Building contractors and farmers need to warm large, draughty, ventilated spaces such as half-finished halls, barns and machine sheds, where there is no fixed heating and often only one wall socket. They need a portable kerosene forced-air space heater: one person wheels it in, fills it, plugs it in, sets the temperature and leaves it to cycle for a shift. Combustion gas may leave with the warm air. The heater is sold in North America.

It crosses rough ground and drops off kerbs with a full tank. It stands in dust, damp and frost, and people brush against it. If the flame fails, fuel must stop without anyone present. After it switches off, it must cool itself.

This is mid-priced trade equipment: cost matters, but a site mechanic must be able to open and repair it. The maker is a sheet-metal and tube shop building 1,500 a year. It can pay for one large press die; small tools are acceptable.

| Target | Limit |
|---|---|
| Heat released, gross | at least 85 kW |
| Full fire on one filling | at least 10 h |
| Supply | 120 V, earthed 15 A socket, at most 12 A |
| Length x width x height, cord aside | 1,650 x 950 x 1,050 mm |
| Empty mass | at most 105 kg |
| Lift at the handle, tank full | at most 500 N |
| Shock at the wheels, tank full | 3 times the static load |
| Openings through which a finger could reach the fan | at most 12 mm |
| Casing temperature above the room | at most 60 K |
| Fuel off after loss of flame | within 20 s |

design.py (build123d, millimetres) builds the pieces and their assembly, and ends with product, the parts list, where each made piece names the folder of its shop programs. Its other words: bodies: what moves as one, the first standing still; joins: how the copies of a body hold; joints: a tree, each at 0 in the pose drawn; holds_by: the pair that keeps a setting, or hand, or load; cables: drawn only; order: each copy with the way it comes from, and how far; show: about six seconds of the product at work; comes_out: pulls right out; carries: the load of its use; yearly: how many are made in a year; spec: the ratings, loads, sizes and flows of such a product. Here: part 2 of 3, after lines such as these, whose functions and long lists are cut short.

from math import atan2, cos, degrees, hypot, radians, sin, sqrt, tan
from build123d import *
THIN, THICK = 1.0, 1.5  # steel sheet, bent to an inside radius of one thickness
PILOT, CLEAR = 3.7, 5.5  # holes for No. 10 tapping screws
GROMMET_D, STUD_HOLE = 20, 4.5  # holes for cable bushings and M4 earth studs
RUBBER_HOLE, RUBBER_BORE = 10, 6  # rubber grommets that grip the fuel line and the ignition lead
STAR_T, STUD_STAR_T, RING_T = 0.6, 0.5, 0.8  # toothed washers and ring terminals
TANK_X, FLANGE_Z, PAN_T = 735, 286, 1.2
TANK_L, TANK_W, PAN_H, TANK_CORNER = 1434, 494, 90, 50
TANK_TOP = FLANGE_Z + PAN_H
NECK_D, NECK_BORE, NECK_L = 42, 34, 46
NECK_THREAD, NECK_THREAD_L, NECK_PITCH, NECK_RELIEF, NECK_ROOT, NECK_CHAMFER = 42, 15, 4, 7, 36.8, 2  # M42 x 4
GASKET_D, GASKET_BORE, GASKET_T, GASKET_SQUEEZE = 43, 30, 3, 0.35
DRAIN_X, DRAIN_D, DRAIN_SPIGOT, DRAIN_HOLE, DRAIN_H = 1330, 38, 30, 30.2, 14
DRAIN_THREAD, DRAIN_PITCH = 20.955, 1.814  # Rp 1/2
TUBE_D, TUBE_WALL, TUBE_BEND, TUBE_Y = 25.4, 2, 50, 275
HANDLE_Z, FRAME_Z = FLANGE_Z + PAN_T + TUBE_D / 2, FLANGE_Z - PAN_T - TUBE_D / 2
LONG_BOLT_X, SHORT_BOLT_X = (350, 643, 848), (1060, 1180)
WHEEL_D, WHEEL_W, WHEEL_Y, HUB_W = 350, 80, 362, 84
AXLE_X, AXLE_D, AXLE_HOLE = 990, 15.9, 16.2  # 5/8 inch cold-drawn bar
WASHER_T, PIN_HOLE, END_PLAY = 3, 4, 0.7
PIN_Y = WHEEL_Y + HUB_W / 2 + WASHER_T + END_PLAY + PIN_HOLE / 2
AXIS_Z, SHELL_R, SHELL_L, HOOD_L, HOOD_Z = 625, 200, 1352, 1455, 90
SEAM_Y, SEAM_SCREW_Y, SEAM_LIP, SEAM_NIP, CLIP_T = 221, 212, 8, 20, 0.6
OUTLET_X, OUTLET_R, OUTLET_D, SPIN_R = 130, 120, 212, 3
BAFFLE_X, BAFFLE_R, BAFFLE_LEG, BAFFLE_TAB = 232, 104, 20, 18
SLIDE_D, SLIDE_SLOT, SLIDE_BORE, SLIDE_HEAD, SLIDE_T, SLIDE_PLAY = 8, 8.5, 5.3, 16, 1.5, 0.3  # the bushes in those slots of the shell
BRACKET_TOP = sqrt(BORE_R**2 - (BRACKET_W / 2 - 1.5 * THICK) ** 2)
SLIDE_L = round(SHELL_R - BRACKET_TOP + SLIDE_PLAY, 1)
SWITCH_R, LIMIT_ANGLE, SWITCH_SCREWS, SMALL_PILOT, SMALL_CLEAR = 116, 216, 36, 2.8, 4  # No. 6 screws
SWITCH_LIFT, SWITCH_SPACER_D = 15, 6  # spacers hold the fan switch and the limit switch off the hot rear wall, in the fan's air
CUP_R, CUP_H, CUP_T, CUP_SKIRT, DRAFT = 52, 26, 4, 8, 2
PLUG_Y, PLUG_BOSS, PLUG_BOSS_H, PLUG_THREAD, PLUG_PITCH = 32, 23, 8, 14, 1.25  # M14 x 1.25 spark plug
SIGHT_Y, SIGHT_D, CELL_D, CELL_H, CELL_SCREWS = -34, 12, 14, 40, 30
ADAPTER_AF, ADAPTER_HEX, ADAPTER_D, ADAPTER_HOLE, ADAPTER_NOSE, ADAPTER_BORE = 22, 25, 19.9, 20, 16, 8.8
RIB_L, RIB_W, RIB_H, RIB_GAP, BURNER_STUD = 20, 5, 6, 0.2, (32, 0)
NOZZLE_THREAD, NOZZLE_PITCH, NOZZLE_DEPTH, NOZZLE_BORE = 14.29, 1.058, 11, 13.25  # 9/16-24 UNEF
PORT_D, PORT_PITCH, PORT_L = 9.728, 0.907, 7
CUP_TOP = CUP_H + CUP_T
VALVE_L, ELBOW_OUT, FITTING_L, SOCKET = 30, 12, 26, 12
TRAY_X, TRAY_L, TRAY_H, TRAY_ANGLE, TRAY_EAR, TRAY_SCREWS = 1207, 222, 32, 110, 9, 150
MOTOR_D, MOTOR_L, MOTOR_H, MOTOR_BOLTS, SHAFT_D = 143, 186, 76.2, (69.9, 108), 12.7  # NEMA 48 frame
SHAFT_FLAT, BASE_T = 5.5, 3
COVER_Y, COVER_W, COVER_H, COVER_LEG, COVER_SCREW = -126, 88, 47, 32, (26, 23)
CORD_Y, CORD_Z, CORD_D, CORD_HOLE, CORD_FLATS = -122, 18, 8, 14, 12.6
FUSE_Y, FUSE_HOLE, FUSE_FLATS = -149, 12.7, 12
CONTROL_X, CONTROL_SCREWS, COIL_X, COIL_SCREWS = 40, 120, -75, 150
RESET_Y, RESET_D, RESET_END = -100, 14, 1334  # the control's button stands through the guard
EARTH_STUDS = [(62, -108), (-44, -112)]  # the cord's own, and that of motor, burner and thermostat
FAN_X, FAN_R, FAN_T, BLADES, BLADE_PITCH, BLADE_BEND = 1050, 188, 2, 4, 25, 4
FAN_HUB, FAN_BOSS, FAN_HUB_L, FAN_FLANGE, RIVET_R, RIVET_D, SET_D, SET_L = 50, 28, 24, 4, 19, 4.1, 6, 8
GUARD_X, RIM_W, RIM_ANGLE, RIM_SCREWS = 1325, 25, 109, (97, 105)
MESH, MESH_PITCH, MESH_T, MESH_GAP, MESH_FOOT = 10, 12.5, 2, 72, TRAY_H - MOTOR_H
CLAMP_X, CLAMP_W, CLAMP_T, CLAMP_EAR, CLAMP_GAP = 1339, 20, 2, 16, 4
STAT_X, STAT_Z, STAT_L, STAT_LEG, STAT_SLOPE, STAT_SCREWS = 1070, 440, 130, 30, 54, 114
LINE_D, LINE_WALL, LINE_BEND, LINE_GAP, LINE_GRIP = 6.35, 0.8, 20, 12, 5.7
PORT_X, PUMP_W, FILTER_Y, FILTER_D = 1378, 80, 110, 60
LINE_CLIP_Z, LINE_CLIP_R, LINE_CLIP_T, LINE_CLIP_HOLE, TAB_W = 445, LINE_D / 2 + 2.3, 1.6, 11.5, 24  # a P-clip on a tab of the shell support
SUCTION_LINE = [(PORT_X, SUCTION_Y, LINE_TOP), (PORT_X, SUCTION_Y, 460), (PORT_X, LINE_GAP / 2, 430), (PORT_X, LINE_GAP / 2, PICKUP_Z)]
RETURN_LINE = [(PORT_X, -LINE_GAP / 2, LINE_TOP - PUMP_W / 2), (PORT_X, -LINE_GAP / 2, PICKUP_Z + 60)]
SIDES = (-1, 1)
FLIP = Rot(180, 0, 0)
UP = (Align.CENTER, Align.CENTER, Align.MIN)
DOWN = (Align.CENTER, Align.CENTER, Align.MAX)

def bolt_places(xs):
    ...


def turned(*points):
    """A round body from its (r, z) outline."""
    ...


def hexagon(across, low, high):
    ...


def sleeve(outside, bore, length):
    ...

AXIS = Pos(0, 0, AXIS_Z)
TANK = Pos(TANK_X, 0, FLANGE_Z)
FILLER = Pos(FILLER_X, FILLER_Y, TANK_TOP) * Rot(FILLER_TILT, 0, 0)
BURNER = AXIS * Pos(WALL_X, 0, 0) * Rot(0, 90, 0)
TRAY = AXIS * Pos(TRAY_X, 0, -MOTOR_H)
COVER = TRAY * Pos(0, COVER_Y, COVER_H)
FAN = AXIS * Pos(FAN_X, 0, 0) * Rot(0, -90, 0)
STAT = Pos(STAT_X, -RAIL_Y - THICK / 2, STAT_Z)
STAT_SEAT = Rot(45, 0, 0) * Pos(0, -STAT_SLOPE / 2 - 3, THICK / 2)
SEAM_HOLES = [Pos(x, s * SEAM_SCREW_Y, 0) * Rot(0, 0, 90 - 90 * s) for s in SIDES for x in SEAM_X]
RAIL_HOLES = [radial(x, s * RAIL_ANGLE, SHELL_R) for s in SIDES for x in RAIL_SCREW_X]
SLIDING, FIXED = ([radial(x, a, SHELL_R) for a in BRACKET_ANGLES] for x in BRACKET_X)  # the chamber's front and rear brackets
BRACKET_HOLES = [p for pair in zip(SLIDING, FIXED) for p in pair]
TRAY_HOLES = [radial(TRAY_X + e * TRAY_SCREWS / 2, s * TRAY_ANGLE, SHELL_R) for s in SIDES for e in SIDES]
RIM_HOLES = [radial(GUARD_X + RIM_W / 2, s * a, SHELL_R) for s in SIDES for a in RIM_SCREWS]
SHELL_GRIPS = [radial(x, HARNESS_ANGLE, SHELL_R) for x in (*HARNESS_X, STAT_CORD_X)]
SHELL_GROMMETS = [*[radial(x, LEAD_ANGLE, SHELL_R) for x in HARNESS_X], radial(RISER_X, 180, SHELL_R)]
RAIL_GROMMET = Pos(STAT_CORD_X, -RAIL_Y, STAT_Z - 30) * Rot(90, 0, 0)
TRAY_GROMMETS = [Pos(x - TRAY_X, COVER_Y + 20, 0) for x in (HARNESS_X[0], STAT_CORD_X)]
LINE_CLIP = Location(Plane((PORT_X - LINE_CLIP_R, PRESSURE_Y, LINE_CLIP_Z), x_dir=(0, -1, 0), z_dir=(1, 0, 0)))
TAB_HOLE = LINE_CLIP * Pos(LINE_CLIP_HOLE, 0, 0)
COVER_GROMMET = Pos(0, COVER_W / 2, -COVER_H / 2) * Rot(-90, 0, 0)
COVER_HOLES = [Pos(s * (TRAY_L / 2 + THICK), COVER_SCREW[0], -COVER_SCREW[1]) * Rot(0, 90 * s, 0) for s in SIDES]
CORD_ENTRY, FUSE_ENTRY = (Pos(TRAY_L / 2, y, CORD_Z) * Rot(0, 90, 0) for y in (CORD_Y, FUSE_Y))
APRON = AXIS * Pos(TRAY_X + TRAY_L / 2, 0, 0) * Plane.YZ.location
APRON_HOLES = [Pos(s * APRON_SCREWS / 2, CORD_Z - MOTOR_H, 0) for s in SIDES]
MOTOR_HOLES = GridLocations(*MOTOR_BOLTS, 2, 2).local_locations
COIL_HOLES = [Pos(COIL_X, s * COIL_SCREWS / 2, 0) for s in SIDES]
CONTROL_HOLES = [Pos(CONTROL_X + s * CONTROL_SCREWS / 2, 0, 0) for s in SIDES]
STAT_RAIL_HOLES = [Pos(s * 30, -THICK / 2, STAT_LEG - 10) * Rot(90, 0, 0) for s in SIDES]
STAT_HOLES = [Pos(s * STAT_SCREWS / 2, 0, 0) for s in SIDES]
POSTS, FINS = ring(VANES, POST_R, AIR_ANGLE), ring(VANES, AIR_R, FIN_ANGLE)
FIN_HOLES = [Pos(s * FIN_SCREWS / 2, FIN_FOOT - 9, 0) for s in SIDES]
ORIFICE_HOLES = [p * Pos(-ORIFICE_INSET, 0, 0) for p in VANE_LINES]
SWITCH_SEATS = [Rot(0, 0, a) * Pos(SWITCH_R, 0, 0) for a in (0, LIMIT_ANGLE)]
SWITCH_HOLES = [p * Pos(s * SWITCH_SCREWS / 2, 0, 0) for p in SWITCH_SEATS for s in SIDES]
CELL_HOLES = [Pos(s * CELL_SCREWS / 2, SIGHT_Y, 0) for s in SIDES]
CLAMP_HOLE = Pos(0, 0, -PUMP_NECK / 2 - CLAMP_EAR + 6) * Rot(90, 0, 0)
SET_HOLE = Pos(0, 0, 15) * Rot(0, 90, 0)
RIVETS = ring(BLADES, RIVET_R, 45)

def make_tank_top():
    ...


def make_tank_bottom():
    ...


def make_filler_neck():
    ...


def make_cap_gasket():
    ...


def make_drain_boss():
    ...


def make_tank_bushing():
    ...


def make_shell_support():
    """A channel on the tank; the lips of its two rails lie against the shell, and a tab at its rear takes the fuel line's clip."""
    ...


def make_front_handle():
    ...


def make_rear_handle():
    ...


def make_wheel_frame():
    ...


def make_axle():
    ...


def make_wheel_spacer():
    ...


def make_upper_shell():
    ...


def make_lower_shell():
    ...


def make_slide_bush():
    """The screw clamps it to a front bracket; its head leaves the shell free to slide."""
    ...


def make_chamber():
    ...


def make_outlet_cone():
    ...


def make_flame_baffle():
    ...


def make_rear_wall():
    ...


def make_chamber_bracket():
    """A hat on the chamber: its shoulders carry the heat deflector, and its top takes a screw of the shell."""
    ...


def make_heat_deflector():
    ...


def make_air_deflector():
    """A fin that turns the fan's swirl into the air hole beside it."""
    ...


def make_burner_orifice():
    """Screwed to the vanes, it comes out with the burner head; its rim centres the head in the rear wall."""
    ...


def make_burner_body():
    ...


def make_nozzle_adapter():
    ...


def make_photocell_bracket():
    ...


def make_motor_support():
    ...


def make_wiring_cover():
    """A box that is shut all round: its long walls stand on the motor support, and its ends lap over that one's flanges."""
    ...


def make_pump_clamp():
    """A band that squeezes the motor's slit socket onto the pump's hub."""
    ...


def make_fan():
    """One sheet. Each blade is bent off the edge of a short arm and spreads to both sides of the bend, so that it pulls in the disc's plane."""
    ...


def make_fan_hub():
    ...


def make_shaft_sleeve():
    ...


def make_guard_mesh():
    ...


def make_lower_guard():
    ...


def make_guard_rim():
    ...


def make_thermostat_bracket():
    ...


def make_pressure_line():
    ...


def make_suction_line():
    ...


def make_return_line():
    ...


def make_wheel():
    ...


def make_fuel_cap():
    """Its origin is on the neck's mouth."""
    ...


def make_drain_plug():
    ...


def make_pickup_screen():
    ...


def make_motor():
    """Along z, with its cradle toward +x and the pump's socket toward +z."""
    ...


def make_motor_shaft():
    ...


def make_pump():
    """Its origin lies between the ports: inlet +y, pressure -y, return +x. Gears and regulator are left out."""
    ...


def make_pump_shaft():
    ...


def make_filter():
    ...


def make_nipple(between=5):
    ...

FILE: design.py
def make_elbow():
    with BuildPart() as part:
        add(turned((0, -PORT_L), (PORT_D / 2, -PORT_L), (PORT_D / 2, 0), (6, 0), (6, ELBOW_OUT + 6), (0, ELBOW_OUT + 6)))
        with Locations(Pos(0, 0, ELBOW_OUT) * Rot(0, 90, 0)):
            Cylinder(5.5, FITTING_L, align=UP)
            add(hexagon(12.7, FITTING_L - 11, FITTING_L))
            with Locations((0, 0, FITTING_L)):
                CounterBoreHole(2.4, LINE_D / 2, SOCKET, FITTING_L)
        with Locations((0, 0, ELBOW_OUT + 2.4)):
            Hole(2.5, 30)
    return part.part


def make_straight_fitting():
    with BuildPart() as part:
        add(turned((0, -PORT_L), (PORT_D / 2, -PORT_L), (PORT_D / 2, FITTING_L), (0, FITTING_L)))
        add([hexagon(12.7, 0, 6), hexagon(12.7, FITTING_L - 11, FITTING_L)])
        with Locations((0, 0, FITTING_L)):
            CounterBoreHole(2.4, LINE_D / 2, SOCKET)
    return part.part


def make_solenoid_valve():
    """Its plunger is left out; the passage is shut unless the coil has current."""
    with BuildPart() as part:
        Box(VALVE_L, VALVE_L, VALVE_L, align=UP)
        with Locations((-35, 0, VALVE_L / 2)):  # coil
            Box(40, 34, 36)
        with Locations(*[(-48, 8 * s, VALVE_L + 6) for s in SIDES]):
            Box(6.3, 0.8, 10)
        with Locations(FLIP, Pos(0, 0, VALVE_L)):
            CounterBoreHole(2.5, PORT_D / 2, PORT_L + 2, VALVE_L / 2)
    return part.part


def make_nozzle():
    with BuildPart() as part:
        add(turned((0, -18), (4, -18), (7.5, -13), (7.5, 0), (NOZZLE_THREAD / 2, 0), (NOZZLE_THREAD / 2, 8), (5.5, 8), (5.5, 14), (0, 14)))
        add(hexagon(15.9, -8, 0))
        with Locations((0, 0, 14)):
            CounterBoreHole(0.4, 2.5, 30)
    return part.part


def make_spark_plug():
    with BuildPart() as part:
        add(turned((0, -40), (5, -40), (5, -12), (PLUG_THREAD / 2, -12), (PLUG_THREAD / 2, 0), (6, 0), (6, 42), (3, 42), (3, 50), (0, 50)))
        add(hexagon(20.6, 0, 9))
        with Locations(*[(2.15 * s, 0, -40) for s in SIDES]):  # electrodes, 1.9 apart, ending 3 outside the spray
            Cylinder(1.2, 35, align=DOWN)
    return part.part


def make_ignition_boot():
    return turned((5.9, 26), (9, 26), (9, 54), (5, 64), (0, 64), (0, 50), (3, 50), (3, 42), (5.9, 42))


def make_photocell():
    r = CELL_D / 2 - 0.05
    return turned((0, -22), (r - 0.5, -22), (r - 0.5, -5), (r + 0.45, -THIN - 0.1), (r, -THIN - 0.1), (r, 0), (9, 0), (9, 3), (5, 3), (5, 10), (0, 10))


def eared(plate, body, screws, hole):
    """A case on a plate with a screw hole at each end."""
    with BuildPart() as part:
        Box(*plate, align=UP)
        with BuildSketch():
            RectangleRounded(*body[:2], 4)
        extrude(amount=body[2])
        fillet(part.edges().group_by(Axis.Z)[-1], 3)
        with GridLocations(screws, 1, 2, 1):
            Hole(hole / 2)
    return part.part


def disc_switch(tabs):
    with BuildPart() as part:
        add(eared((48, 18, THIN), (22, 18, 16), SWITCH_SCREWS, SMALL_CLEAR))
        with Locations((0, 0, 16)), GridLocations(14 / (tabs - 1), 1, tabs, 1):
            Box(0.8, 6.3, 8, align=UP)
    return part.part


def make_fan_switch():
    return disc_switch(3)


def make_limit_switch():
    return disc_switch(2)


def make_safety_control():
    with BuildPart() as part:
        add(eared((136, 70, THICK), (100, 70, 58), CONTROL_SCREWS, CLEAR))
        with Locations(Pos(0, RESET_Y - COVER_Y, MOTOR_H - COVER_H) * Rot(0, 90, 0)):  # reset button
            Cylinder(RESET_D / 2, RESET_END - TRAY_X - CONTROL_X, align=UP)
        Cylinder(GROMMET_D / 2 - 0.2, 6, align=DOWN)  # its leads leave here
    return part.part


def make_transformer():
    with BuildPart() as part:
        add(eared((166, 56, THICK), (122, 56, 84), COIL_SCREWS, CLEAR))
        with Locations((0, 28, 60)):  # high-voltage tower
            Cylinder(8, 30, rotation=(90, 0, 0))
    return part.part


def make_thermostat():
    with BuildPart() as part:
        add(eared((STAT_L - 2, 40, THICK), (96, 40, 36), STAT_SCREWS, CLEAR))
        with Locations((-26, 0, 36)):
            Hole(3.05, 14)
    return part.part


def make_thermostat_knob():
    with BuildPart() as part:
        add(turned((0, -13.9), (3, -13.9), (3, 0.2), (15, 0.2), (15, 3), (12, 4), (11, 13), (0, 13)))
        with Locations((0, 0, 4)), PolarLocations(12.5, 12):
            Cylinder(1.6, 10, align=UP, mode=Mode.SUBTRACT)
    return part.part


def make_plug():
    with BuildPart() as part:
        with BuildSketch():
            RectangleRounded(26, 27, 8)
        extrude(amount=26, taper=10)
        with Locations((0, 0, 26)):
            Cone(6.5, 5, 20, align=UP)
    return part.part


def make_plug_blades():
    with BuildPart() as part:  # NEMA 5-15P
        with Locations(*[(6.35 * s, 5.2, 0) for s in SIDES]):
            Box(1.5, 6.35, 17.5, align=DOWN)
        with Locations((0, -6.7, 0)):
            Cylinder(2.4, 20.6, align=DOWN)
    return part.part


def make_strain_relief():
    with BuildPart() as part:
        add(turned((CORD_D / 2, 0), (6.9, 0), (6.9, -1.6), (7.5, -1.6), (6.1, -10.8), (CORD_D / 2, -10.8)))
        Box(20, CORD_FLATS - 0.2, 30, mode=Mode.INTERSECT)
        add(sleeve(17, CORD_D, 7))
    return part.part


def make_fuse_holder():
    r = FUSE_HOLE / 2 - 0.1
    with BuildPart() as part:
        add(turned((0, 0), (r, 0), (r, -1.7), (r + 0.7, -1.7), (r - 0.7, -11), (r - 0.7, -40), (0, -40)))
        Box(20, FUSE_FLATS - 0.2, 100, mode=Mode.INTERSECT)
        add(turned((0, 0), (8, 0), (8, 3), (6.5, 3), (6, 12), (0, 12)))
    return part.part


def make_short_bushing():
    r = GROMMET_D / 2 - 0.05
    return turned((7.5, 2), (12, 2), (12, 0), (r, 0), (r, -1.6), (r + 0.45, -1.6), (r - 0.6, -7), (7.5, -7))


def make_rubber_grommet():
    r, bore, rim = RUBBER_HOLE / 2, RUBBER_BORE / 2, RUBBER_HOLE / 2 + 1.5
    return turned((bore, 2), (rim, 2), (rim, 0), (r, 0), (r, -THIN), (rim, -THIN), (rim, -THIN - 2), (bore, -THIN - 2))

def make_line_clip():
    """Its band and rubber lining are drawn as one."""
    with BuildPart() as part:
        with BuildSketch(Plane.XZ):
            Rectangle(LINE_CLIP_HOLE + 6, LINE_CLIP_T, align=Align.MIN)
            with Locations((0, LINE_CLIP_R)):
                Circle(LINE_CLIP_R)
                Circle(LINE_D / 2, mode=Mode.SUBTRACT)
        extrude(amount=6, both=True)
        with Locations((LINE_CLIP_HOLE, 0, 0)):
            Hole(2.65)
    return part.part


def make_wire_connector():
    return turned((0, 0), (4, 0), (6.5, 22), (5.5, 22), (4, 12), (0, 12))


def make_ring_terminal():
    with BuildPart() as part:
        add(sleeve(8.5, 4.3, RING_T))
        with Locations((6, 0, 0)):
            Box(6, 3.4, RING_T, align=UP)
        with Locations((10, 0, 2)):
            Cylinder(2, 6, rotation=(0, 90, 0))
    return part.part


def make_clip_nut():
    """A U of spring steel over the lower shell's flange, with a collar for the screw."""
    edge = SEAM_Y - SEAM_SCREW_Y
    with BuildPart() as part:
        with Locations((0, edge + CLIP_T, CLIP_T / 2)):
            Box(14, edge + 7, THIN + 2 * CLIP_T, align=(Align.CENTER, Align.MAX, Align.MAX))
        with Locations((0, edge, -CLIP_T / 2)):
            Box(20, 30, THIN, align=(Align.CENTER, Align.MAX, Align.MAX), mode=Mode.SUBTRACT)
        with Locations((0, 0, -CLIP_T / 2 - THIN)):
            Cylinder(3.2, 3, align=DOWN)
        with Locations((0, 0, CLIP_T / 2)):
            CounterBoreHole(PILOT / 2, CLEAR / 2, CLIP_T + THIN / 2)
    return part.part


def make_retaining_ring():
    """A push-on ring: driven home against the burner body, it bites the adapter and leaves it no end play. Its teeth are drawn as one cone."""
    r = ADAPTER_D / 2 - 0.03
    return turned((r, -2.2), (r + 3, 0), (r + 6, 0), (r + 6, -0.4), (r + 3.1, -0.4), (r, -2.7))


def make_split_pin():
    d, gap, eye_r, eye_z, turn = 3.6, 0.036, 1.786, 4.45, radians(60)
    foot_r = (eye_z**2 + gap**2 - eye_r**2) / (2 * (eye_r - gap))
    x, z = (foot_r + gap) * eye_r / (foot_r + eye_r), foot_r * eye_z / (foot_r + eye_r)
    with BuildPart() as part:
        for side, length in ((1, 29), (-1, 25)):
            with BuildSketch() as wire:  # half-round
                Circle(d / 2)
                with Locations((side * (gap - d), 0)):
                    Rectangle(2 * d, 2 * d, mode=Mode.SUBTRACT)
            with BuildLine(Plane.XZ) as leg:
                shank = Line((side * gap, 0), (side * gap, -16))
                knee = JernArc(shank @ 1, shank % 1, d, side * degrees(turn))
                Line(knee @ 1, knee @ 1 + (knee % 1) * (length - 16 - d * turn))
            sweep(wire.sketch, path=leg.line)
        with BuildLine(Plane.XZ) as eye:
            foot = TangentArc((-gap, 0), (-x, z), tangent=(0, 1))
            top = TangentArc((-x, z), (x, z), tangent=foot % 1)
            TangentArc((x, z), (gap, 0), tangent=top % 1)
        sweep(wire.sketch, path=eye.line)
    return part.part


def make_tapping_screw(d, length):
    with BuildPart() as part:
        add(turned((0, -length), (0.1 * d, -length), (d / 2, 0.8 * d - length), (d / 2, 0), (0.95 * d, 0), (0.95 * d, 0.48 * d), (0.64 * d, 0.83 * d), (0, 0.83 * d)))
        with Locations((0, 0, 0.83 * d)), PolarLocations(0, 2, angular_range=180):
            Box(d, 0.2 * d, 0.8 * d, mode=Mode.SUBTRACT)
    return part.part


def make_pan_screw():
    with BuildPart() as part:
        add(turned((0, -8), (2, -8), (2, 0), (4, 0), (4, 1.8), (2.7, 3.1), (0, 3.1)))
        with Locations((0, 0, 3.1)), PolarLocations(0, 2, angular_range=180):
            Box(4, 0.8, 3.2, mode=Mode.SUBTRACT)
    return part.part


HEXAGONS = {4: (7, 2.8, 3.2), 5: (8, 3.5, 4.7), 6: (10, 4, 5.2), 8: (13, 5.3, 6.8)}  # across flats, head, nut


def make_bolt(d, length):
    with BuildPart() as part:
        add(hexagon(HEXAGONS[d][0], 0, HEXAGONS[d][1]))
        Cylinder(d / 2, length, align=DOWN)
    return part.part


def make_nut(d, collar=0):
    with BuildPart() as part:
        add(hexagon(HEXAGONS[d][0], 0, HEXAGONS[d][2]))
        if collar:  # round the nylon insert
            Cylinder(0.47 * HEXAGONS[d][0], HEXAGONS[d][2] + collar, align=UP)
        Hole(d / 2)
    return part.part


def make_set_screw():
    with BuildPart() as part:
        Cylinder(SET_D / 2, SET_L, align=DOWN)
        add(hexagon(3, -3, 0), mode=Mode.SUBTRACT)
    return part.part


def make_rivet():
    grip = FAN_T + FAN_FLANGE
    return turned((0, 2.4), (2, 1.8), (3.5, 0), (2, 0), (2, -grip), (3.5, -grip), (2, -grip - 1.8), (0, -grip - 2.4))


# Places of the bought units and fasteners; z is the way from which each comes
def lifted(frame, places, z=0, turn=Location()):
    return [frame * p * Pos(0, 0, z) * turn for p in places]


MOTOR = AXIS * Pos(TRAY_X, 0, 0) * Rot(0, 90, 0)
PUMP = AXIS * Pos(PORT_X, 0, 0) * Rot(0, 90, 0)
PUMP_PORTS = [Rot(-90, 0, 0) * Pos(0, 0, PUMP_W / 2), Rot(90, 0, 0) * Pos(0, 0, PUMP_W / 2), Pos(PUMP_W / 2, -LINE_GAP / 2, 0) * Rot(0, 90, 0)]
PIPE_L = FILTER_Y - (FILTER_D + PUMP_W) / 2
CUP = BURNER * Pos(0, 0, CUP_TOP)
VALVE = CUP * Pos(0, 0, ADAPTER_HEX + 5)
SPARK_PLUG = CUP * Pos(0, PLUG_Y, PLUG_BOSS_H)
PHOTOCELL = CUP * Pos(0, SIGHT_Y, CELL_H)
SWITCH, LIMIT = lifted(BURNER, SWITCH_SEATS, SWITCH_LIFT)
COIL = TRAY * Pos(COIL_X, 0, -THICK) * FLIP * Rot(0, 0, -90)
THERMOSTAT = STAT * STAT_SEAT
KNOB = THERMOSTAT * Pos(-26, 0, 36)
CLAMP = AXIS * Pos(CLAMP_X, 0, 0)
CAP = FILLER * Pos(0, 0, NECK_L)
DRAIN = Pos(DRAIN_X, 0, FLANGE_Z - PAN_H) * FLIP
HUB = FAN * Pos(0, 0, FAN_T)
CONTROL = COVER * Pos(CONTROL_X, 0, 0)
FUSE = TRAY * FUSE_ENTRY
STUDS = [*[TRAY * Pos(*p, 0) for p in EARTH_STUDS], CUP * Pos(*BURNER_STUD, 0)]
STUD_HEADS = lifted(Location(), STUDS[:2], -THICK, FLIP) + lifted(Location(), STUDS[2:], -CUP_T, FLIP)
RINGS = [p * Rot(0, 0, 120 * k) * Pos(0, 0, STUD_STAR_T + RING_T * k) for p, count in zip(STUDS, (1, 3, 1)) for k in range(count)]
STUD_NUTS = lifted(Location(), [RINGS[0], *RINGS[3:]], RING_T)
CORD_GRIP = TRAY * CORD_ENTRY
PLUG = Pos(1262, -392, 13.5) * Rot(90, 0, 0) * Rot(0, 60, 0)
AXLE_ENDS = [Pos(AXLE_X, 0, WHEEL_D / 2) * Rot(-90 * s, 0, 0) for s in SIDES]
SPACERS = lifted(Location(), AXLE_ENDS, TUBE_Y + TUBE_WALL)
WHEELS = lifted(Location(), AXLE_ENDS, WHEEL_Y)
WASHERS = lifted(Location(), WHEELS, -HUB_W / 2 - WASHER_T) + lifted(Location(), WHEELS, HUB_W / 2 + END_PLAY / 2)
PINS = [Pos(AXLE_X, s * PIN_Y, (WHEEL_D + AXLE_D) / 2) for s in SIDES]
LONG_BOLTS, SHORT_BOLTS = (lifted(Location(), bolt_places(xs), HANDLE_Z + TUBE_D / 2) for xs in (LONG_BOLT_X, SHORT_BOLT_X))
FRAME_NUTS = lifted(Location(), LONG_BOLTS, -2 * (TUBE_D + PAN_T), FLIP) + lifted(Location(), SHORT_BOLTS, -TUBE_D - 2 * PAN_T, FLIP)
BRACKETS = lifted(AXIS, BRACKET_HOLES, -SHELL_R)
ELBOWS = [VALVE * Pos(0, 0, VALVE_L), PUMP * PUMP_PORTS[1], PUMP * PUMP_PORTS[0] * Pos(0, 0, PIPE_L + FILTER_D)]
GROMMETS = [RAIL_GROMMET, *lifted(TRAY, TRAY_GROMMETS), COVER * COVER_GROMMET]
GRIPS, RUBBERS = lifted(AXIS, SHELL_GRIPS), lifted(AXIS, SHELL_GROMMETS)
SLIDES = lifted(AXIS, SLIDING, BRACKET_TOP + SLIDE_L + SLIDE_T - SHELL_R)
CONNECTORS = [TRAY * Pos(x, COVER_Y - 22, 0) for x in (40, 10, -30)]  # live, neutral, switched; they hang on their wires
LOCKED = {  # seats of toothed washers, which lock these screws and earth the painted pieces
    "Rail screw": lifted(AXIS, RAIL_HOLES, -THIN - 0.07, FLIP),
    "Chamber screw": lifted(AXIS, FIXED),
    "Support screw": lifted(AXIS, TRAY_HOLES),
    "Guard screw": lifted(AXIS, RIM_HOLES),
    "Apron screw": lifted(APRON, APRON_HOLES, MESH_T),
    "Burner screw": lifted(CUP, POSTS),
    "Sliding screw": SLIDES,
    "Control screw": lifted(COVER, CONTROL_HOLES, THICK),
    "Transformer screw": lifted(TRAY, COIL_HOLES, -2 * THICK, FLIP),  # the spark returns through the transformer's case
}
STARS = [p for places in LOCKED.values() for p in places]
SCREWS = {  # No. 10 tapping screws
    **{name: lifted(Location(), places, STAR_T) for name, places in LOCKED.items()},
    "Shell screw": lifted(AXIS, SEAM_HOLES, CLIP_T / 2 + THIN),
    "Clip screw": [TAB_HOLE * Pos(0, 0, LINE_CLIP_T)],
    "Deflector screw": lifted(BURNER, [fin * p for fin in FINS for p in FIN_HOLES], THIN),
    "Cover screw": lifted(COVER, COVER_HOLES),
    "Thermostat screw": lifted(STAT, STAT_RAIL_HOLES) + lifted(THERMOSTAT, STAT_HOLES, THICK),
}
SWITCH_SPACERS, SMALL_SCREWS = lifted(BURNER, SWITCH_HOLES), lifted(BURNER, SWITCH_HOLES, SWITCH_LIFT + THIN)
HEAD_STARS = lifted(BURNER, ORIFICE_HOLES, -THIN, FLIP) + lifted(CUP, CELL_HOLES, THIN)  # toothed washers lock the burner head's short screws
HEAD_SCREWS = lifted(Location(), HEAD_STARS, STUD_STAR_T)

if __name__ == "__main__":
    screw, small_screw, long_screw = make_tapping_screw(4.8, 9.5), make_tapping_screw(3.5, 22), make_tapping_screw(4.8, 38)
    long_bolt, short_bolt, motor_bolt, frame_nut, motor_nut = make_bolt(6, 65), make_bolt(6, 40), make_bolt(8, 16), make_nut(6, 1.8), make_nut(8)
    wheel, spacer, washer, pin = make_wheel(), make_wheel_spacer(), sleeve(30, 17, WASHER_T), make_split_pin()
    bracket, fin, clip, elbow, rivet = make_chamber_bracket(), make_air_deflector(), make_clip_nut(), make_elbow(), make_rivet()
    bushing, connector, lock_washer = make_short_bushing(), make_wire_connector(), sleeve(14.8, 8.1, 2)
    slide, grip, grommet, head_screw = make_slide_bush(), make_strain_relief(), make_rubber_grommet(), make_pan_screw()
    star, stud_star, stud, stud_nut, terminal = sleeve(10, 5.3, STAR_T), sleeve(8, 4.3, STUD_STAR_T), make_bolt(4, 10), make_nut(4), make_ring_terminal()
    switch_spacer = sleeve(SWITCH_SPACER_D, SMALL_CLEAR, SWITCH_LIFT)
    assembly = Compound(children=[
        TANK * make_tank_top(),  # Tank top-1
        TANK * FLIP * make_tank_bottom(),  # Tank bottom-1
        FILLER * make_filler_neck(),  # Filler neck-1
        CAP * make_fuel_cap(),  # Fuel cap-1
        CAP * Pos(0, 0, -GASKET_SQUEEZE) * make_cap_gasket(),  # Cap gasket-1
        DRAIN * make_drain_boss(),  # Drain boss-1
        DRAIN * Pos(0, 0, DRAIN_H) * make_drain_plug(),  # Drain plug-1
        AXIS * make_shell_support(),  # Shell support-1
        Pos(PORT_X, 0, TANK_TOP) * make_tank_bushing(),  # Tank bushing-1
        Location() * make_suction_line(),  # Suction line-1
        Pos(*SUCTION_LINE[-1]) * make_pickup_screen(),  # Pickup screen-1
        Pos(*RETURN_LINE[-1]) * make_return_line(),  # Return line-1
        Location() * make_pressure_line(),  # Pressure line-1
        LINE_CLIP * make_line_clip(),  # Line clip-1
        Location() * make_front_handle(),  # Front handle-1
        Location() * make_rear_handle(),  # Rear handle-1
        Location() * make_wheel_frame(),  # Wheel frame-1
        *[p * long_bolt for p in LONG_BOLTS],  # Long bolt
        *[p * short_bolt for p in SHORT_BOLTS],  # Short bolt
        *[p * frame_nut for p in FRAME_NUTS],  # Frame nut
        Pos(AXLE_X, 0, WHEEL_D / 2) * make_axle(),  # Axle-1
        *[p * spacer for p in SPACERS],  # Wheel spacer
        *[p * washer for p in WASHERS],  # Wheel washer
        *[p * wheel for p in WHEELS],  # Wheel
        *[p * pin for p in PINS],  # Split pin
        AXIS * make_lower_shell(),  # Lower shell-1
        AXIS * make_upper_shell(),  # Upper shell-1
        *[AXIS * p * clip for p in SEAM_HOLES],  # Clip nut
        *[p * bushing for p in GROMMETS],  # Short bushing
        *[p * grommet for p in RUBBERS],  # Rubber grommet
        *[p * slide for p in SLIDES],  # Slide bush
        AXIS * make_chamber(),  # Combustion chamber-1
        AXIS * Pos(OUTLET_X, 0, 0) * Rot(0, 90, 0) * make_outlet_cone(),  # Outlet cone-1
        AXIS * Pos(BAFFLE_X, 0, 0) * Rot(0, -90, 0) * make_flame_baffle(),  # Flame baffle-1
        BURNER * make_rear_wall(),  # Rear wall-1
        *[p * bracket for p in BRACKETS],  # Chamber bracket
        AXIS * make_heat_deflector(),  # Heat deflector-1
        *[BURNER * p * fin for p in FINS],  # Air deflector
        *[p * switch_spacer for p in SWITCH_SPACERS],  # Switch spacer
        SWITCH * make_fan_switch(),  # Fan switch-1
        LIMIT * make_limit_switch(),  # Limit switch-1
        BURNER * make_burner_orifice(),  # Burner orifice-1
        BURNER * make_burner_body(),  # Burner body-1
        *[p * stud_star for p in HEAD_STARS],  # Head lock washer
        *[p * head_screw for p in HEAD_SCREWS],  # Head screw
        *[p * long_screw for p in SCREWS["Burner screw"]],  # Burner screw
        CUP * make_nozzle_adapter(),  # Nozzle adapter-1
        CUP * Pos(0, 0, -CUP_T) * make_retaining_ring(),  # Retaining ring-1
        CUP * Pos(0, 0, -ADAPTER_NOSE) * make_nozzle(),  # Nozzle-1
        CUP * Pos(0, 0, ADAPTER_HEX) * make_nipple(),  # Short nipple-1
        VALVE * make_solenoid_valve(),  # Solenoid valve-1
        *[p * elbow for p in ELBOWS],  # Elbow
        SPARK_PLUG * make_spark_plug(),  # Spark plug-1
        SPARK_PLUG * make_ignition_boot(),  # Ignition boot-1
        CUP * make_photocell_bracket(),
        PHOTOCELL * make_photocell(),
        *[p * small_screw for p in SMALL_SCREWS],  # Small screw
        TRAY * make_motor_support(),  # Motor support-1
        MOTOR * make_motor(),  # Motor-1
        MOTOR * make_motor_shaft(),  # Motor shaft-1
        *[p * motor_bolt for p in lifted(TRAY, MOTOR_HOLES, -THICK, FLIP)],  # Motor bolt
        *[p * lock_washer for p in lifted(TRAY, MOTOR_HOLES, BASE_T)],  # Lock washer
        *[p * motor_nut for p in lifted(TRAY, MOTOR_HOLES, BASE_T + 2)],  # Motor nut
        FAN * make_fan(),  # Fan-1
        HUB * make_fan_hub(),  # Fan hub-1
        *[p * rivet for p in lifted(HUB, RIVETS, FAN_FLANGE)],  # Fan rivet
        HUB * SET_HOLE * Pos(0, 0, SHAFT_FLAT + SET_L) * make_set_screw(),  # Set screw-1

        FAN * FLIP * make_shaft_sleeve(),  # Shaft sleeve-1
        PUMP * make_pump(),  # Fuel pump-1
        PUMP * make_pump_shaft(),  # Pump shaft-1
        CLAMP * make_pump_clamp(),  # Pump clamp-1
        CLAMP * CLAMP_HOLE * Pos(0, 0, CLAMP_GAP / 2 + CLAMP_T) * make_bolt(5, 20),  # Clamp bolt-1
        CLAMP * CLAMP_HOLE * FLIP * Pos(0, 0, CLAMP_GAP / 2 + CLAMP_T) * make_nut(5, 1.5),  # Clamp nut-1
        PUMP * PUMP_PORTS[0] * make_nipple(PIPE_L),  # Long nipple-1
        PUMP * Pos(0, FILTER_Y, 0) * make_filter(),  # Fuel filter-1
        PUMP * PUMP_PORTS[2] * make_straight_fitting(),  # Straight fitting-1
        COIL * make_transformer(),  # Transformer-1
        COVER * make_wiring_cover(),  # Wiring cover-1
        CONTROL * make_safety_control(),  # Safety control-1
        *[p * connector for p in CONNECTORS],  # Wire connector
        *[p * stud for p in STUD_HEADS],  # Earth screw
        *[p * stud_star for p in STUDS],  # Earth washer
        *[p * terminal for p in RINGS],  # Earth terminal
        *[p * stud_nut for p in STUD_NUTS],  # Earth nut
        FUSE * make_fuse_holder(),  # Fuse holder-1
        *[p * grip for p in (CORD_GRIP, *GRIPS)],  # Strain relief
        PLUG * make_plug(),  # Mains plug-1
        PLUG * make_plug_blades(),  # Plug blades-1
        AXIS * make_guard_rim(),  # Guard rim-1
        AXIS * Pos(GUARD_X + 2, 0, 0) * Plane.YZ.location * make_guard_mesh(),  # Guard mesh-1
        APRON * make_lower_guard(),  # Lower guard-1
        STAT * make_thermostat_bracket(),  # Thermostat bracket-1
        THERMOSTAT * make_thermostat(),  # Thermostat-1
        KNOB * make_thermostat_knob(),  # Thermostat knob-1
        *[p * star for p in STARS],  # Toothed washer
        *[p * screw for p in SCREWS["Apron screw"]],  # Apron screw
        *[p * screw for p in SCREWS["Sliding screw"]],  # Sliding screw
        *[p * screw for p in SCREWS["Clip screw"]],  # Clip screw
        *[p * screw for p in SCREWS["Shell screw"]],  # Shell screw
        *[p * screw for p in SCREWS["Rail screw"]],  # Rail screw
        *[p * screw for p in SCREWS["Chamber screw"]],  # Chamber screw
        *[p * screw for p in SCREWS["Deflector screw"]],  # Deflector screw
        *[p * screw for p in SCREWS["Support screw"]],  # Support screw
        *[p * screw for p in SCREWS["Guard screw"]],  # Guard screw
        *[p * screw for p in SCREWS["Cover screw"]],  # Cover screw
        *[p * screw for p in SCREWS["Control screw"]],  # Control screw
        *[p * screw for p in SCREWS["Transformer screw"]],  # Transformer screw
        *[p * screw for p in SCREWS["Thermostat screw"]],  # Thermostat screw
    ])


def at(place, x=0, y=0, z=0):
    return [round(v, 2) for v in (place * Pos(x, y, z)).position]


def way(place, sign=1):
    return [round(sign * v, 5) for v in place.z_axis.direction]


def copies(name, last, first=1):
    return [f"{name}-{k}" for k in range(first, last + 1)]


def put(names, side=(0, 0, 1), travel=60):
    """One step: a piece's only copy, or a list of copies."""
    return {"put": names if isinstance(names, list) else [names if names[0] == "@" or names[-1].isdigit() else f"{names}-1"], "from": list(side), "travel": travel}


def each(name, places, travel=14, first=1):
    """A step for each copy, along its own axis."""
    return [put(f"{name}-{k}", way(p), travel) for k, p in enumerate(places, first)]


def screws(name, first=0, last=None, travel=14):
    """The steps for some of these screws: their toothed washers, if they have any, then the screws."""
    washers = [put(f"Toothed washer-{STARS.index(p) + 1}", way(p), 14) for p in LOCKED.get(name, [])]
    return washers[first:last] + each(name, SCREWS[name], travel)[first:last]


def group(name, *steps):
    return {"group": name, "steps": list(steps)}


def made(folder, material, finish, **more):
    return {"folder": folder, "material": material, "finish": finish, **more}


def bought(name, material, finish, grams, *threads, **more):
    return {"bought": name, "material": material, "finish": finish, "grams": grams, **({"threads": list(threads)} if threads else {}), **more}


def thread(place, start, end, male, d=PORT_D, pitch=PORT_PITCH):
    return {"male": male, "d": d, "pitch": pitch, "from": at(place, z=start), "to": at(place, z=end)}


def cable(finish, *points, d=2):
    points = [Vector(*p) for p in points]
    ways = [((b - p).normalized() if b != p else Vector()) + ((p - a).normalized() if a != p else Vector())
            for a, p, b in zip(points[:1] + points, points, points[1:] + points[-1:])]
    return {"d": d, "finish": finish, "through": [["frame", [round(v, 1) for v in p], [round(v, 2) for v in w.normalized()]] for p, w in zip(points, ways)]}


def through(place, lane, reach=10, r=5.8):
    """Two points that lead a wire inward through a bushing, in one of thirteen lanes."""
    return [at(place * Rot(0, 0, lane * 360 / 13), r, 0, z) for z in (reach, -reach)]


def under_fan(down, up):
    """Out of the shell behind the fan, forward under it, and in again."""
    return [at(down, z=-12), at(down, z=10), at(down, -28, 0, 30), at(up, 28, 0, 30), at(up, z=10), at(up, z=-12)]


def connector_end(k, lane):
    return [at(CONNECTORS[k] * Rot(0, 0, 72 * lane), 2.5, 0, z) for z in (12, 30)]


def control_end(lane):
    return [at(CONTROL * Rot(0, 0, 60 * lane), 6, 0, z) for z in (-6, -16)]


def motor_end(lane):
    return [*through(GROMMETS[3], lane, 7)[::-1], at(MOTOR, 50, -64, 5 * lane - 15)]


def switch_end(k, switch=SWITCH):
    return [at(switch, 7 * k, 0, z) for z in (40, 22)]


def valve_end(s):
    return [at(VALVE, -78, 14 * s, VALVE_L + 20), at(VALVE, -48, 8 * s, VALVE_L + 11)]


def stat_end(k):
    return [*STAT_CORD[:-1], at(THERMOSTAT, 48, 2.4 * k, 22)]


def ring_end(k):
    return [at(RINGS[k], 13, 0, 2), at(RINGS[k], 20, 0, 10)]


def cord_end(x, y):
    return [at(CORD_GRIP, x, y, z) for z in (-12, -20)]


CORD_COIL = [at(Pos(1385, -350, 4 + 0.55 * (14 - k) * 4) * Rot(0, 0, -90 * k), 88 - 7 * (k // 4 % 2)) for k in range(14)]
HARNESS = [*through(GROMMETS[1], 0, 8, 0), *under_fan(*GRIPS[:2])]
STAT_CORD = [*through(GROMMETS[2], 0, 8, 0), at(GRIPS[2], z=-12), at(GRIPS[2], z=10), *through(GROMMETS[0], 0, r=0)[::-1],
             at(THERMOSTAT, 90, 0, 22), at(THERMOSTAT, 48, 0, 22)]
PAST_VALVE = [*HARNESS, at(VALVE, 0, -75, 0)]
BLACK, WHITE, RED, ORANGE, GREEN = "black plastic", "white plastic", "red plastic", "orange plastic", "green plastic"
CABLES = [
    cable("black rubber", at(CORD_GRIP, z=-12), at(CORD_GRIP, z=16), (1400, -140, 513), (1484, -170, 380), (1540, -220, 296), (1576, -270, 230),
          (1532, -300, 155), (1490, -325, 76), *CORD_COIL, at(PLUG, z=75), at(PLUG, z=46), d=CORD_D),
    cable(BLACK, *cord_end(0, -2), at(FUSE, 0, 10, -50), at(FUSE, z=-40)),  # live to the fuse
    cable(BLACK, at(FUSE, -5.6, 0, -28), at(FUSE, -14, 0, -40), *connector_end(0, 0)[::-1]),
    cable(WHITE, *cord_end(-2, 1), *connector_end(1, 0)[::-1]),
    cable(GREEN, *cord_end(2, 1), *ring_end(0)[::-1]),
    cable(GREEN, *ring_end(1), *motor_end(3)),
    cable("black rubber", *STAT_CORD, d=CORD_D),  # the thermostat's sheathed cord; its three cores follow
    cable(GREEN, *ring_end(2), at(STUDS[1], 40, 0, 26), *stat_end(0)),
    cable(BLACK, *connector_end(0, 1), *stat_end(-1)),  # live to the thermostat
    cable(WHITE, *control_end(0), *stat_end(1)),  # thermostat to the control
    cable(WHITE, *control_end(1), *connector_end(1, 1)[::-1]),
    cable(RED, *connector_end(2, 1), *motor_end(1)),
    cable(WHITE, *connector_end(1, 2), *motor_end(2)),
    cable(ORANGE, *control_end(3), *motor_end(4)),  # to the speed switch in the motor
    cable(RED, *connector_end(2, 2), *through(GROMMETS[1], 6), at(COIL, 50, 45, 30), at(COIL, 50, 28, 30)),
    cable(WHITE, *connector_end(1, 4), *through(GROMMETS[1], 7), at(COIL, 44, 45, 30), at(COIL, 44, 28, 30)),
    cable("black rubber", *HARNESS, d=CORD_D),  # the burner's harness, made on the bench in a silicone sheath; its eight cores follow
    cable(GREEN, *ring_end(3), at(STUDS[1], 10, -8, 22), *HARNESS, *ring_end(4)[::-1]),  # earths the burner, and returns the spark
    cable(BLACK, *connector_end(0, 2), *HARNESS, *switch_end(-1)),  # live to the fan switch, for the purge
    cable(ORANGE, *control_end(2), *HARNESS, *switch_end(1)),
    cable(RED, *connector_end(2, 0), *HARNESS, *switch_end(0)),
    cable(ORANGE, *motor_end(5)[::-1], *PAST_VALVE, *switch_end(1, LIMIT)),  # from the speed switch to the limit switch
    cable(WHITE, *connector_end(1, 3), *PAST_VALVE, *valve_end(-1)),
    cable("blue plastic", *control_end(4), *HARNESS, at(PHOTOCELL, 2, -12, 28), at(PHOTOCELL, 2, 0, 10)),
    cable(WHITE, *control_end(5), *HARNESS, at(PHOTOCELL, -2, -12, 28), at(PHOTOCELL, -2, 0, 10)),
    cable(ORANGE, *switch_end(-1, LIMIT)[::-1], *valve_end(1)),  # overheating shuts the valve; the control then sees no flame and locks out
    cable("black rubber", at(COIL, 0, 43, 60), at(COIL, 0, 62, 64), *under_fan(*RUBBERS[:2]),
          at(SPARK_PLUG, 50, 20, 84), at(SPARK_PLUG, 8, 0, 84), at(SPARK_PLUG, z=64), d=RUBBER_BORE),  # ignition lead, 15 kV, on its own
]

STEEL, MILD, TUBE_STEEL, STAINLESS, GALVANISED = "steel DC01", "mild steel S235", "steel S355", "stainless steel 430", "galvanised steel DX51D"
GREY, DARK = "#b4b4b4 paint", "black paint"
O, FORE, AFT, NEAR, FAR, BELOW = Location(), (-1, 0, 0), (1, 0, 0), (0, -1, 0), (0, 1, 0), (0, 0, -1)
MOTOR_NAME = "motor 120 V 250 W 1725 rpm, NEMA 48 on its cradle, with speed switch and overload cut-out, ordered with a long fan shaft and a slit pump socket"
# that shaft is 12.7 across and 86 long where the standard's is 38; its rear end has a tang for the pump
PUMP_NAME = "gear fuel pump 6.9 bar 1725 rpm, with pressure regulator and keyed hub"
STAT_NAME = "room thermostat 120 V 16 A, with off position"
CAP_TURN = 360 * NECK_THREAD_L / NECK_PITCH
PLUG_NAME = "earthed power cord 3 m, 16 AWG, with a moulded 5-15P plug, 13 A"

product = {
    "name": "Portable kerosene forced-air heater",
    "yearly": 1500,
    "pieces": {
        "Tank top": made("tank_top", STEEL, DARK),
        "Tank bottom": made("tank_bottom", STEEL, DARK),
        "Filler neck": made("filler_neck", MILD, DARK),
        "Cap gasket": made("cap_gasket", "rubber NBR", "black rubber"),
        "Drain boss": made("drain_boss", MILD, DARK),
        "Shell support": made("shell_support", STEEL, DARK),
        "Tank bushing": made("tank_bushing", "rubber NBR", "black rubber"),
        "Suction line": made("suction_line", "copper", "copper"),
        "Return line": made("return_line", "copper", "copper"),
        "Pressure line": made("pressure_line", "copper", "copper"),
        "Front handle": made("front_handle", TUBE_STEEL, "zinc steel"),
        "Rear handle": made("rear_handle", TUBE_STEEL, "zinc steel"),
        "Wheel frame": made("wheel_frame", TUBE_STEEL, "zinc steel"),
        "Axle": made("axle", "steel C45", "zinc steel"),
        "Wheel spacer": made("wheel_spacer", MILD, "zinc steel"),
        "Lower shell": made("lower_shell", STEEL, GREY),
        "Upper shell": made("upper_shell", STEEL, GREY),
        "Combustion chamber": made("chamber", STAINLESS, "stainless steel"),
        "Outlet cone": made("outlet_cone", STAINLESS, "stainless steel"),
        "Flame baffle": made("flame_baffle", STAINLESS, "stainless steel"),
        "Rear wall": made("rear_wall", STAINLESS, "stainless steel"),
        "Chamber bracket": made("chamber_bracket", STAINLESS, "stainless steel"),
        "Heat deflector": made("heat_deflector", STAINLESS, "stainless steel"),
        "Slide bush": made("slide_bush", "free-cutting steel 11SMnPb30", "zinc steel"),
        "Air deflector": made("air_deflector", STAINLESS, "stainless steel"),
        "Burner orifice": made("burner_orifice", STAINLESS, "stainless steel"),
        "Burner body": made("burner_body", "aluminium A380", "aluminium"),
        "Nozzle adapter": made("nozzle_adapter", "brass C360", "brass"),
        "Photocell bracket": made("photocell_bracket", GALVANISED, "zinc steel"),
        "Motor support": made("motor_support", GALVANISED, "zinc steel"),
        "Wiring cover": made("wiring_cover", GALVANISED, "zinc steel"),
        "Pump clamp": made("pump_clamp", GALVANISED, "zinc steel"),
        "Fan": made("fan", "aluminium 5052-H32", "aluminium"),
        "Fan hub": made("fan_hub", "aluminium 6061-T6", "aluminium"),
        "Shaft sleeve": made("shaft_sleeve", "aluminium 6061-T6", "aluminium"),
        "Guard rim": made("guard_rim", STEEL, DARK),
        "Guard mesh": made("guard_mesh", MILD, DARK),
        "Lower guard": made("lower_guard", MILD, DARK),
        "Thermostat bracket": made("thermostat_bracket", STEEL, DARK),
        "Wheel": bought("semi-pneumatic steel disc wheel 350 x 80, plain bore for a 5/8 inch axle, 150 kg", "steel and rubber", "black rubber", 4200),
        "Fuel cap": bought("vented fuel cap M42 x 4", "mild steel", "zinc steel", 70, thread(O, -1, -NECK_THREAD_L, False, NECK_THREAD, NECK_PITCH)),
        "Drain plug": bought("taper screw plug DIN906 R1/2, steel, hexagon socket 10", MILD, "blackened steel", 21, thread(O, 0, -10, True, DRAIN_THREAD, DRAIN_PITCH)),
        "Pickup screen": bought("suction screen for 1/4 inch tube", "brass", "brass", 6),
        "Motor": bought(MOTOR_NAME, "steel", "dark grey paint", 6800),
        "Motor shaft": bought(MOTOR_NAME, "steel", "steel", 280),
        "Fuel pump": bought(PUMP_NAME, "cast iron", "dark grey paint", 1700, *[thread(p, 0, -PORT_L - 2, False) for p in PUMP_PORTS]),
        "Pump shaft": bought(PUMP_NAME, "steel", "steel", 30),
        "Fuel filter": bought("fuel filter with screw-on can, Rp 1/8", "steel", "zinc steel", 280,
                              *[thread(Rot(90 * s, 0, 0), FILTER_D / 2, FILTER_D / 2 - PORT_L - 2, False) for s in SIDES]),
        "Short nipple": bought("hexagon nipple R 1/8", "brass", "brass", 12, thread(O, 0, -PORT_L, True), thread(O, 5, 5 + PORT_L, True)),
        "Long nipple": bought("long nipple R 1/8", "brass", "brass", 45, thread(O, 0, -PORT_L, True), thread(O, PIPE_L, PIPE_L + PORT_L, True)),
        "Elbow": bought("compression elbow 1/4 inch tube to R 1/8", "brass", "brass", 30, thread(O, 0, -PORT_L, True)),
        "Straight fitting": bought("compression fitting 1/4 inch tube to R 1/8", "brass", "brass", 22, thread(O, 0, -PORT_L, True)),
        "Solenoid valve": bought("oil solenoid valve 120 V 8 W, normally shut, Rp 1/8", "brass", "brass", 320,
                                 thread(O, 0, PORT_L + 2, False), thread(O, VALVE_L, VALVE_L - PORT_L - 2, False)),
        "Nozzle": bought("oil burner nozzle 2.50 US gal/h, 80 degrees, 9/16-24", "brass", "brass", 25, thread(O, 0, 8, True, NOZZLE_THREAD, NOZZLE_PITCH)),
        "Spark plug": bought("oil burner spark plug M14 x 1.25, long electrodes", "ceramic", "white plastic", 60, thread(O, 0, -12, True, PLUG_THREAD, PLUG_PITCH)),
        "Ignition boot": bought("spark plug boot", "silicone", "black rubber", 10),
        "Photocell": bought("cadmium sulphide flame sensor in a snap-in holder", "PA6", BLACK, 8),
        "Fan switch": bought("bimetal change-over fan switch 120 V 15 A, changes at 55 C and back at 40 C", "ceramic", "zinc steel", 20),
        "Limit switch": bought("bimetal overheat cut-out 120 V 10 A, opens at 200 C", "ceramic", "zinc steel", 18),
        "Switch spacer": bought("round spacer 15 long, bore 4, outside 6, stainless", "stainless steel 304", "stainless steel", 1.9),
        "Safety control": bought("oil burner safety control 120 V 10 A, 15 s flame-failure cut-out, manual reset", "steel", "dark grey paint", 600),
        "Transformer": bought("ignition transformer 120 V to 5000 V, 150 W", "steel", DARK, 2800),
        "Thermostat": bought(STAT_NAME, "steel", DARK, 180),
        "Thermostat knob": bought(STAT_NAME, "ABS", BLACK, 8),
        "Mains plug": bought(PLUG_NAME, "PVC", BLACK, 20),
        "Plug blades": bought(PLUG_NAME, "brass", "brass", 7),
        "Strain relief": bought("snap-in strain relief for an 8 mm cord", "PA6", BLACK, 2),
        "Fuse holder": bought("snap-in panel fuse holder with a slow fuse 6.3 x 32, 12 A 250 V", "PA6", BLACK, 12),
        "Short bushing": bought("snap-in cable bushing for a 20 mm hole, bore 15", "PA6", BLACK, 2),
        "Rubber grommet": bought("rubber grommet for a 10 mm hole, bore 6, 1 mm panel", "rubber NBR", "black rubber", 0.7, flexible=True),
        "Line clip": bought("P-clip for 1/4 inch tube, band 12 wide, rubber-lined steel", "zinc steel", "zinc steel", 5),
        "Head screw": {"bought": "ISO7045 M4x8", "material": "stainless steel", "finish": "stainless steel"},
        "Head lock washer": bought("toothed lock washer DIN 6798 A 4.3, 4.3 x 8 x 0.5, stainless", "stainless spring steel 301", "stainless steel", 0.15),
        "Wire connector": bought("twist-on wire connector 600 V", "PA6", ORANGE, 2),
        "Earth terminal": bought("crimp ring terminal M4, bare", "copper, tinned", "tin", 1),
        "Clip nut": bought("spring clip nut No. 10", "spring steel", "blackened steel", 2, flexible=True),
        "Retaining ring": bought("toothed push-on retaining ring for a 20 mm shaft", "spring steel", "blackened steel", 1.6, flexible=True),
        "Split pin": bought("opened split pin ISO1234 4 x 25, in 16 mm pin, zinc-plated steel", "mild steel", "zinc steel", 3, set=True),
        "Lock washer": bought("spring lock washer M8, DIN 127 B, 8.1 x 14.8 x 2", "zinc steel", "zinc steel", 1.6),
        "Toothed washer": bought("toothed lock washer DIN 6798 A 5.3, 5.3 x 10 x 0.6", "spring steel", "zinc steel", 0.3),
        "Earth washer": bought("toothed lock washer DIN 6798 A 4.3, 4.3 x 8 x 0.5", "spring steel", "zinc steel", 0.15),
        **{name: {"bought": size} for name, size in {
            "Long bolt": "ISO4017 M6x65", "Short bolt": "ISO4017 M6x40", "Frame nut": "ISO7040 M6", "Wheel washer": "ISO7089 M16",
            "Motor bolt": "ISO4017 M8x16", "Motor nut": "ISO4032 M8",
            "Clamp bolt": "ISO4017 M5x20", "Clamp nut": "ISO7040 M5",
            "Earth screw": "ISO4017 M4x10", "Earth nut": "ISO4032 M4", "Set screw": "ISO4026 M6x8", "Fan rivet": "RIVET 4x6",
            **dict.fromkeys(SCREWS, "TAPPING 4.8x9.5"), "Burner screw": "TAPPING 4.8x38", "Small screw": "TAPPING 3.5x22"}.items()},
    },
    "bodies": {
        "frame": ["Tank top-1"],
        "rotor": ["Motor shaft-1", "Pump shaft-1", "Fan-1", "Fan hub-1", "Set screw-1", "Shaft sleeve-1", *copies("Fan rivet", BLADES)],
        "near wheel": ["Wheel-1"], "far wheel": ["Wheel-2"], "knob": ["Thermostat knob-1"], "cap": ["Fuel cap-1", "Cap gasket-1"],
    },
    "joins": [
        ["Tank top-1", "Tank bottom-1", "weld"],  # roller seam round the flange, inside the bolt holes
        ["Filler neck-1", "Tank top-1", "weld"], ["Drain boss-1", "Tank bottom-1", "weld"],  # tight fillet welds
        ["Shell support-1", "Tank top-1", "weld"],  # spot welds, before the tank is closed
        ["Guard mesh-1", "Guard rim-1", "weld"],  # tacks along the mesh's edge
        *[[name, "Combustion chamber-1", "weld"] for name in ("Outlet cone-1", "Flame baffle-1", "Rear wall-1", *copies("Chamber bracket", 6))],  # spot welds
        *[["Heat deflector-1", name, "weld"] for name in copies("Chamber bracket", 6)[::2]],  # tacks at the front slots keep it from rattling
        ["Tank bushing-1", "Tank top-1", "press"], ["Photocell-1", "Photocell bracket-1", "snap"], ["Fuse holder-1", "Motor support-1", "snap"],
        *[[name, panel, "snap"] for name, panel in zip(copies("Strain relief", 4), ["Motor support-1"] + 3 * ["Lower shell-1"])],
        *[[name, "Lower shell-1", "snap"] for name in copies("Rubber grommet", 3)],
        ["Pressure line-1", "Rubber grommet-3", "press"], ["Line clip-1", "Pressure line-1", "clamp"],
        ["Suction line-1", "Tank bushing-1", "press"], ["Return line-1", "Tank bushing-1", "press"], ["Ignition boot-1", "Spark plug-1", "press"],
        ["Pickup screen-1", "Suction line-1", "crimp"],
        *[[line, fitting, "crimp"] for line, fitting in (  # a nut squeezes a ferrule onto the tube, and can be undone
            ("Suction line-1", "Elbow-3"), ("Return line-1", "Straight fitting-1"), ("Pressure line-1", "Elbow-1"), ("Pressure line-1", "Elbow-2"))],
        ["Retaining ring-1", "Nozzle adapter-1", "press"],
        *[[name, panel, "snap"] for name, panel in zip(copies("Short bushing", 4), ["Shell support-1", *2 * ["Motor support-1"], "Wiring cover-1"])],
        *[[name, "Axle-1", "stake"] for name in copies("Split pin", 2)],  # they lie loose in the axle, with their legs bent over
        ["Pump clamp-1", "Motor-1", "clamp"], ["Motor-1", "Fuel pump-1", "clamp"],
        *[[name, "Lower shell-1", "clamp"] for name in copies("Clip nut", 10)],
    ],
    "joints": [
        {"name": "fan", "type": "hinge", "on": "frame", "moves": "rotor", "at": at(FAN), "axis": list(AFT)},
        *[{"name": name, "type": "hinge", "on": "frame", "moves": name, "at": at(p), "axis": list(FAR)} for name, p in zip(("near wheel", "far wheel"), WHEELS)],
        {"name": "thermostat", "type": "hinge", "on": "frame", "moves": "knob", "at": at(KNOB), "axis": way(KNOB, -1), "range": [0, 270],
         "holds_by": ["Thermostat knob-1", "Thermostat-1"]},
        {"name": "cap", "type": "screw", "on": "frame", "moves": "cap", "at": at(CAP), "axis": way(CAP), "pitch": NECK_PITCH, "range": [0, CAP_TURN], "comes_out": True},
    ],
    "cables": CABLES,
    "order": [
        group("tank", put("Tank bottom"), put("Drain boss", BELOW),
              group("lid", put("Tank top"), put("Filler neck", way(FILLER), 80), put("Shell support", travel=200)), put("@lid", travel=120)),
        put("@tank"), put("Drain plug", BELOW, 20), put("Short bushing-1", NEAR, 12),
        group("pickup", put("Tank bushing"), put("Suction line", travel=200), put("Return line", travel=140), put("Pickup screen", BELOW)),
        {"put": ["@pickup"], "path": [[0, 0, 125], [0, -LINE_GAP / 2, 0], [0, 0, 100]]},
        group("trough", put("Lower shell"), put(copies("Clip nut", 5), NEAR, 25), put(copies("Clip nut", 10, 6), FAR, 25),
              *each("Rubber grommet", RUBBERS), *each("Strain relief", GRIPS, first=2),  # harness, cord and lead go in here, with the shell's underside free
              put("Pressure line", BELOW, 260), put("Line clip", travel=200)),
        put("@trough", travel=300), *screws("Rail screw"),

        put("Thermostat bracket", NEAR), *screws("Thermostat screw", 0, 2), put(["Thermostat-1", "Thermostat knob-1"], way(THERMOSTAT), 40), *screws("Thermostat screw", 2),
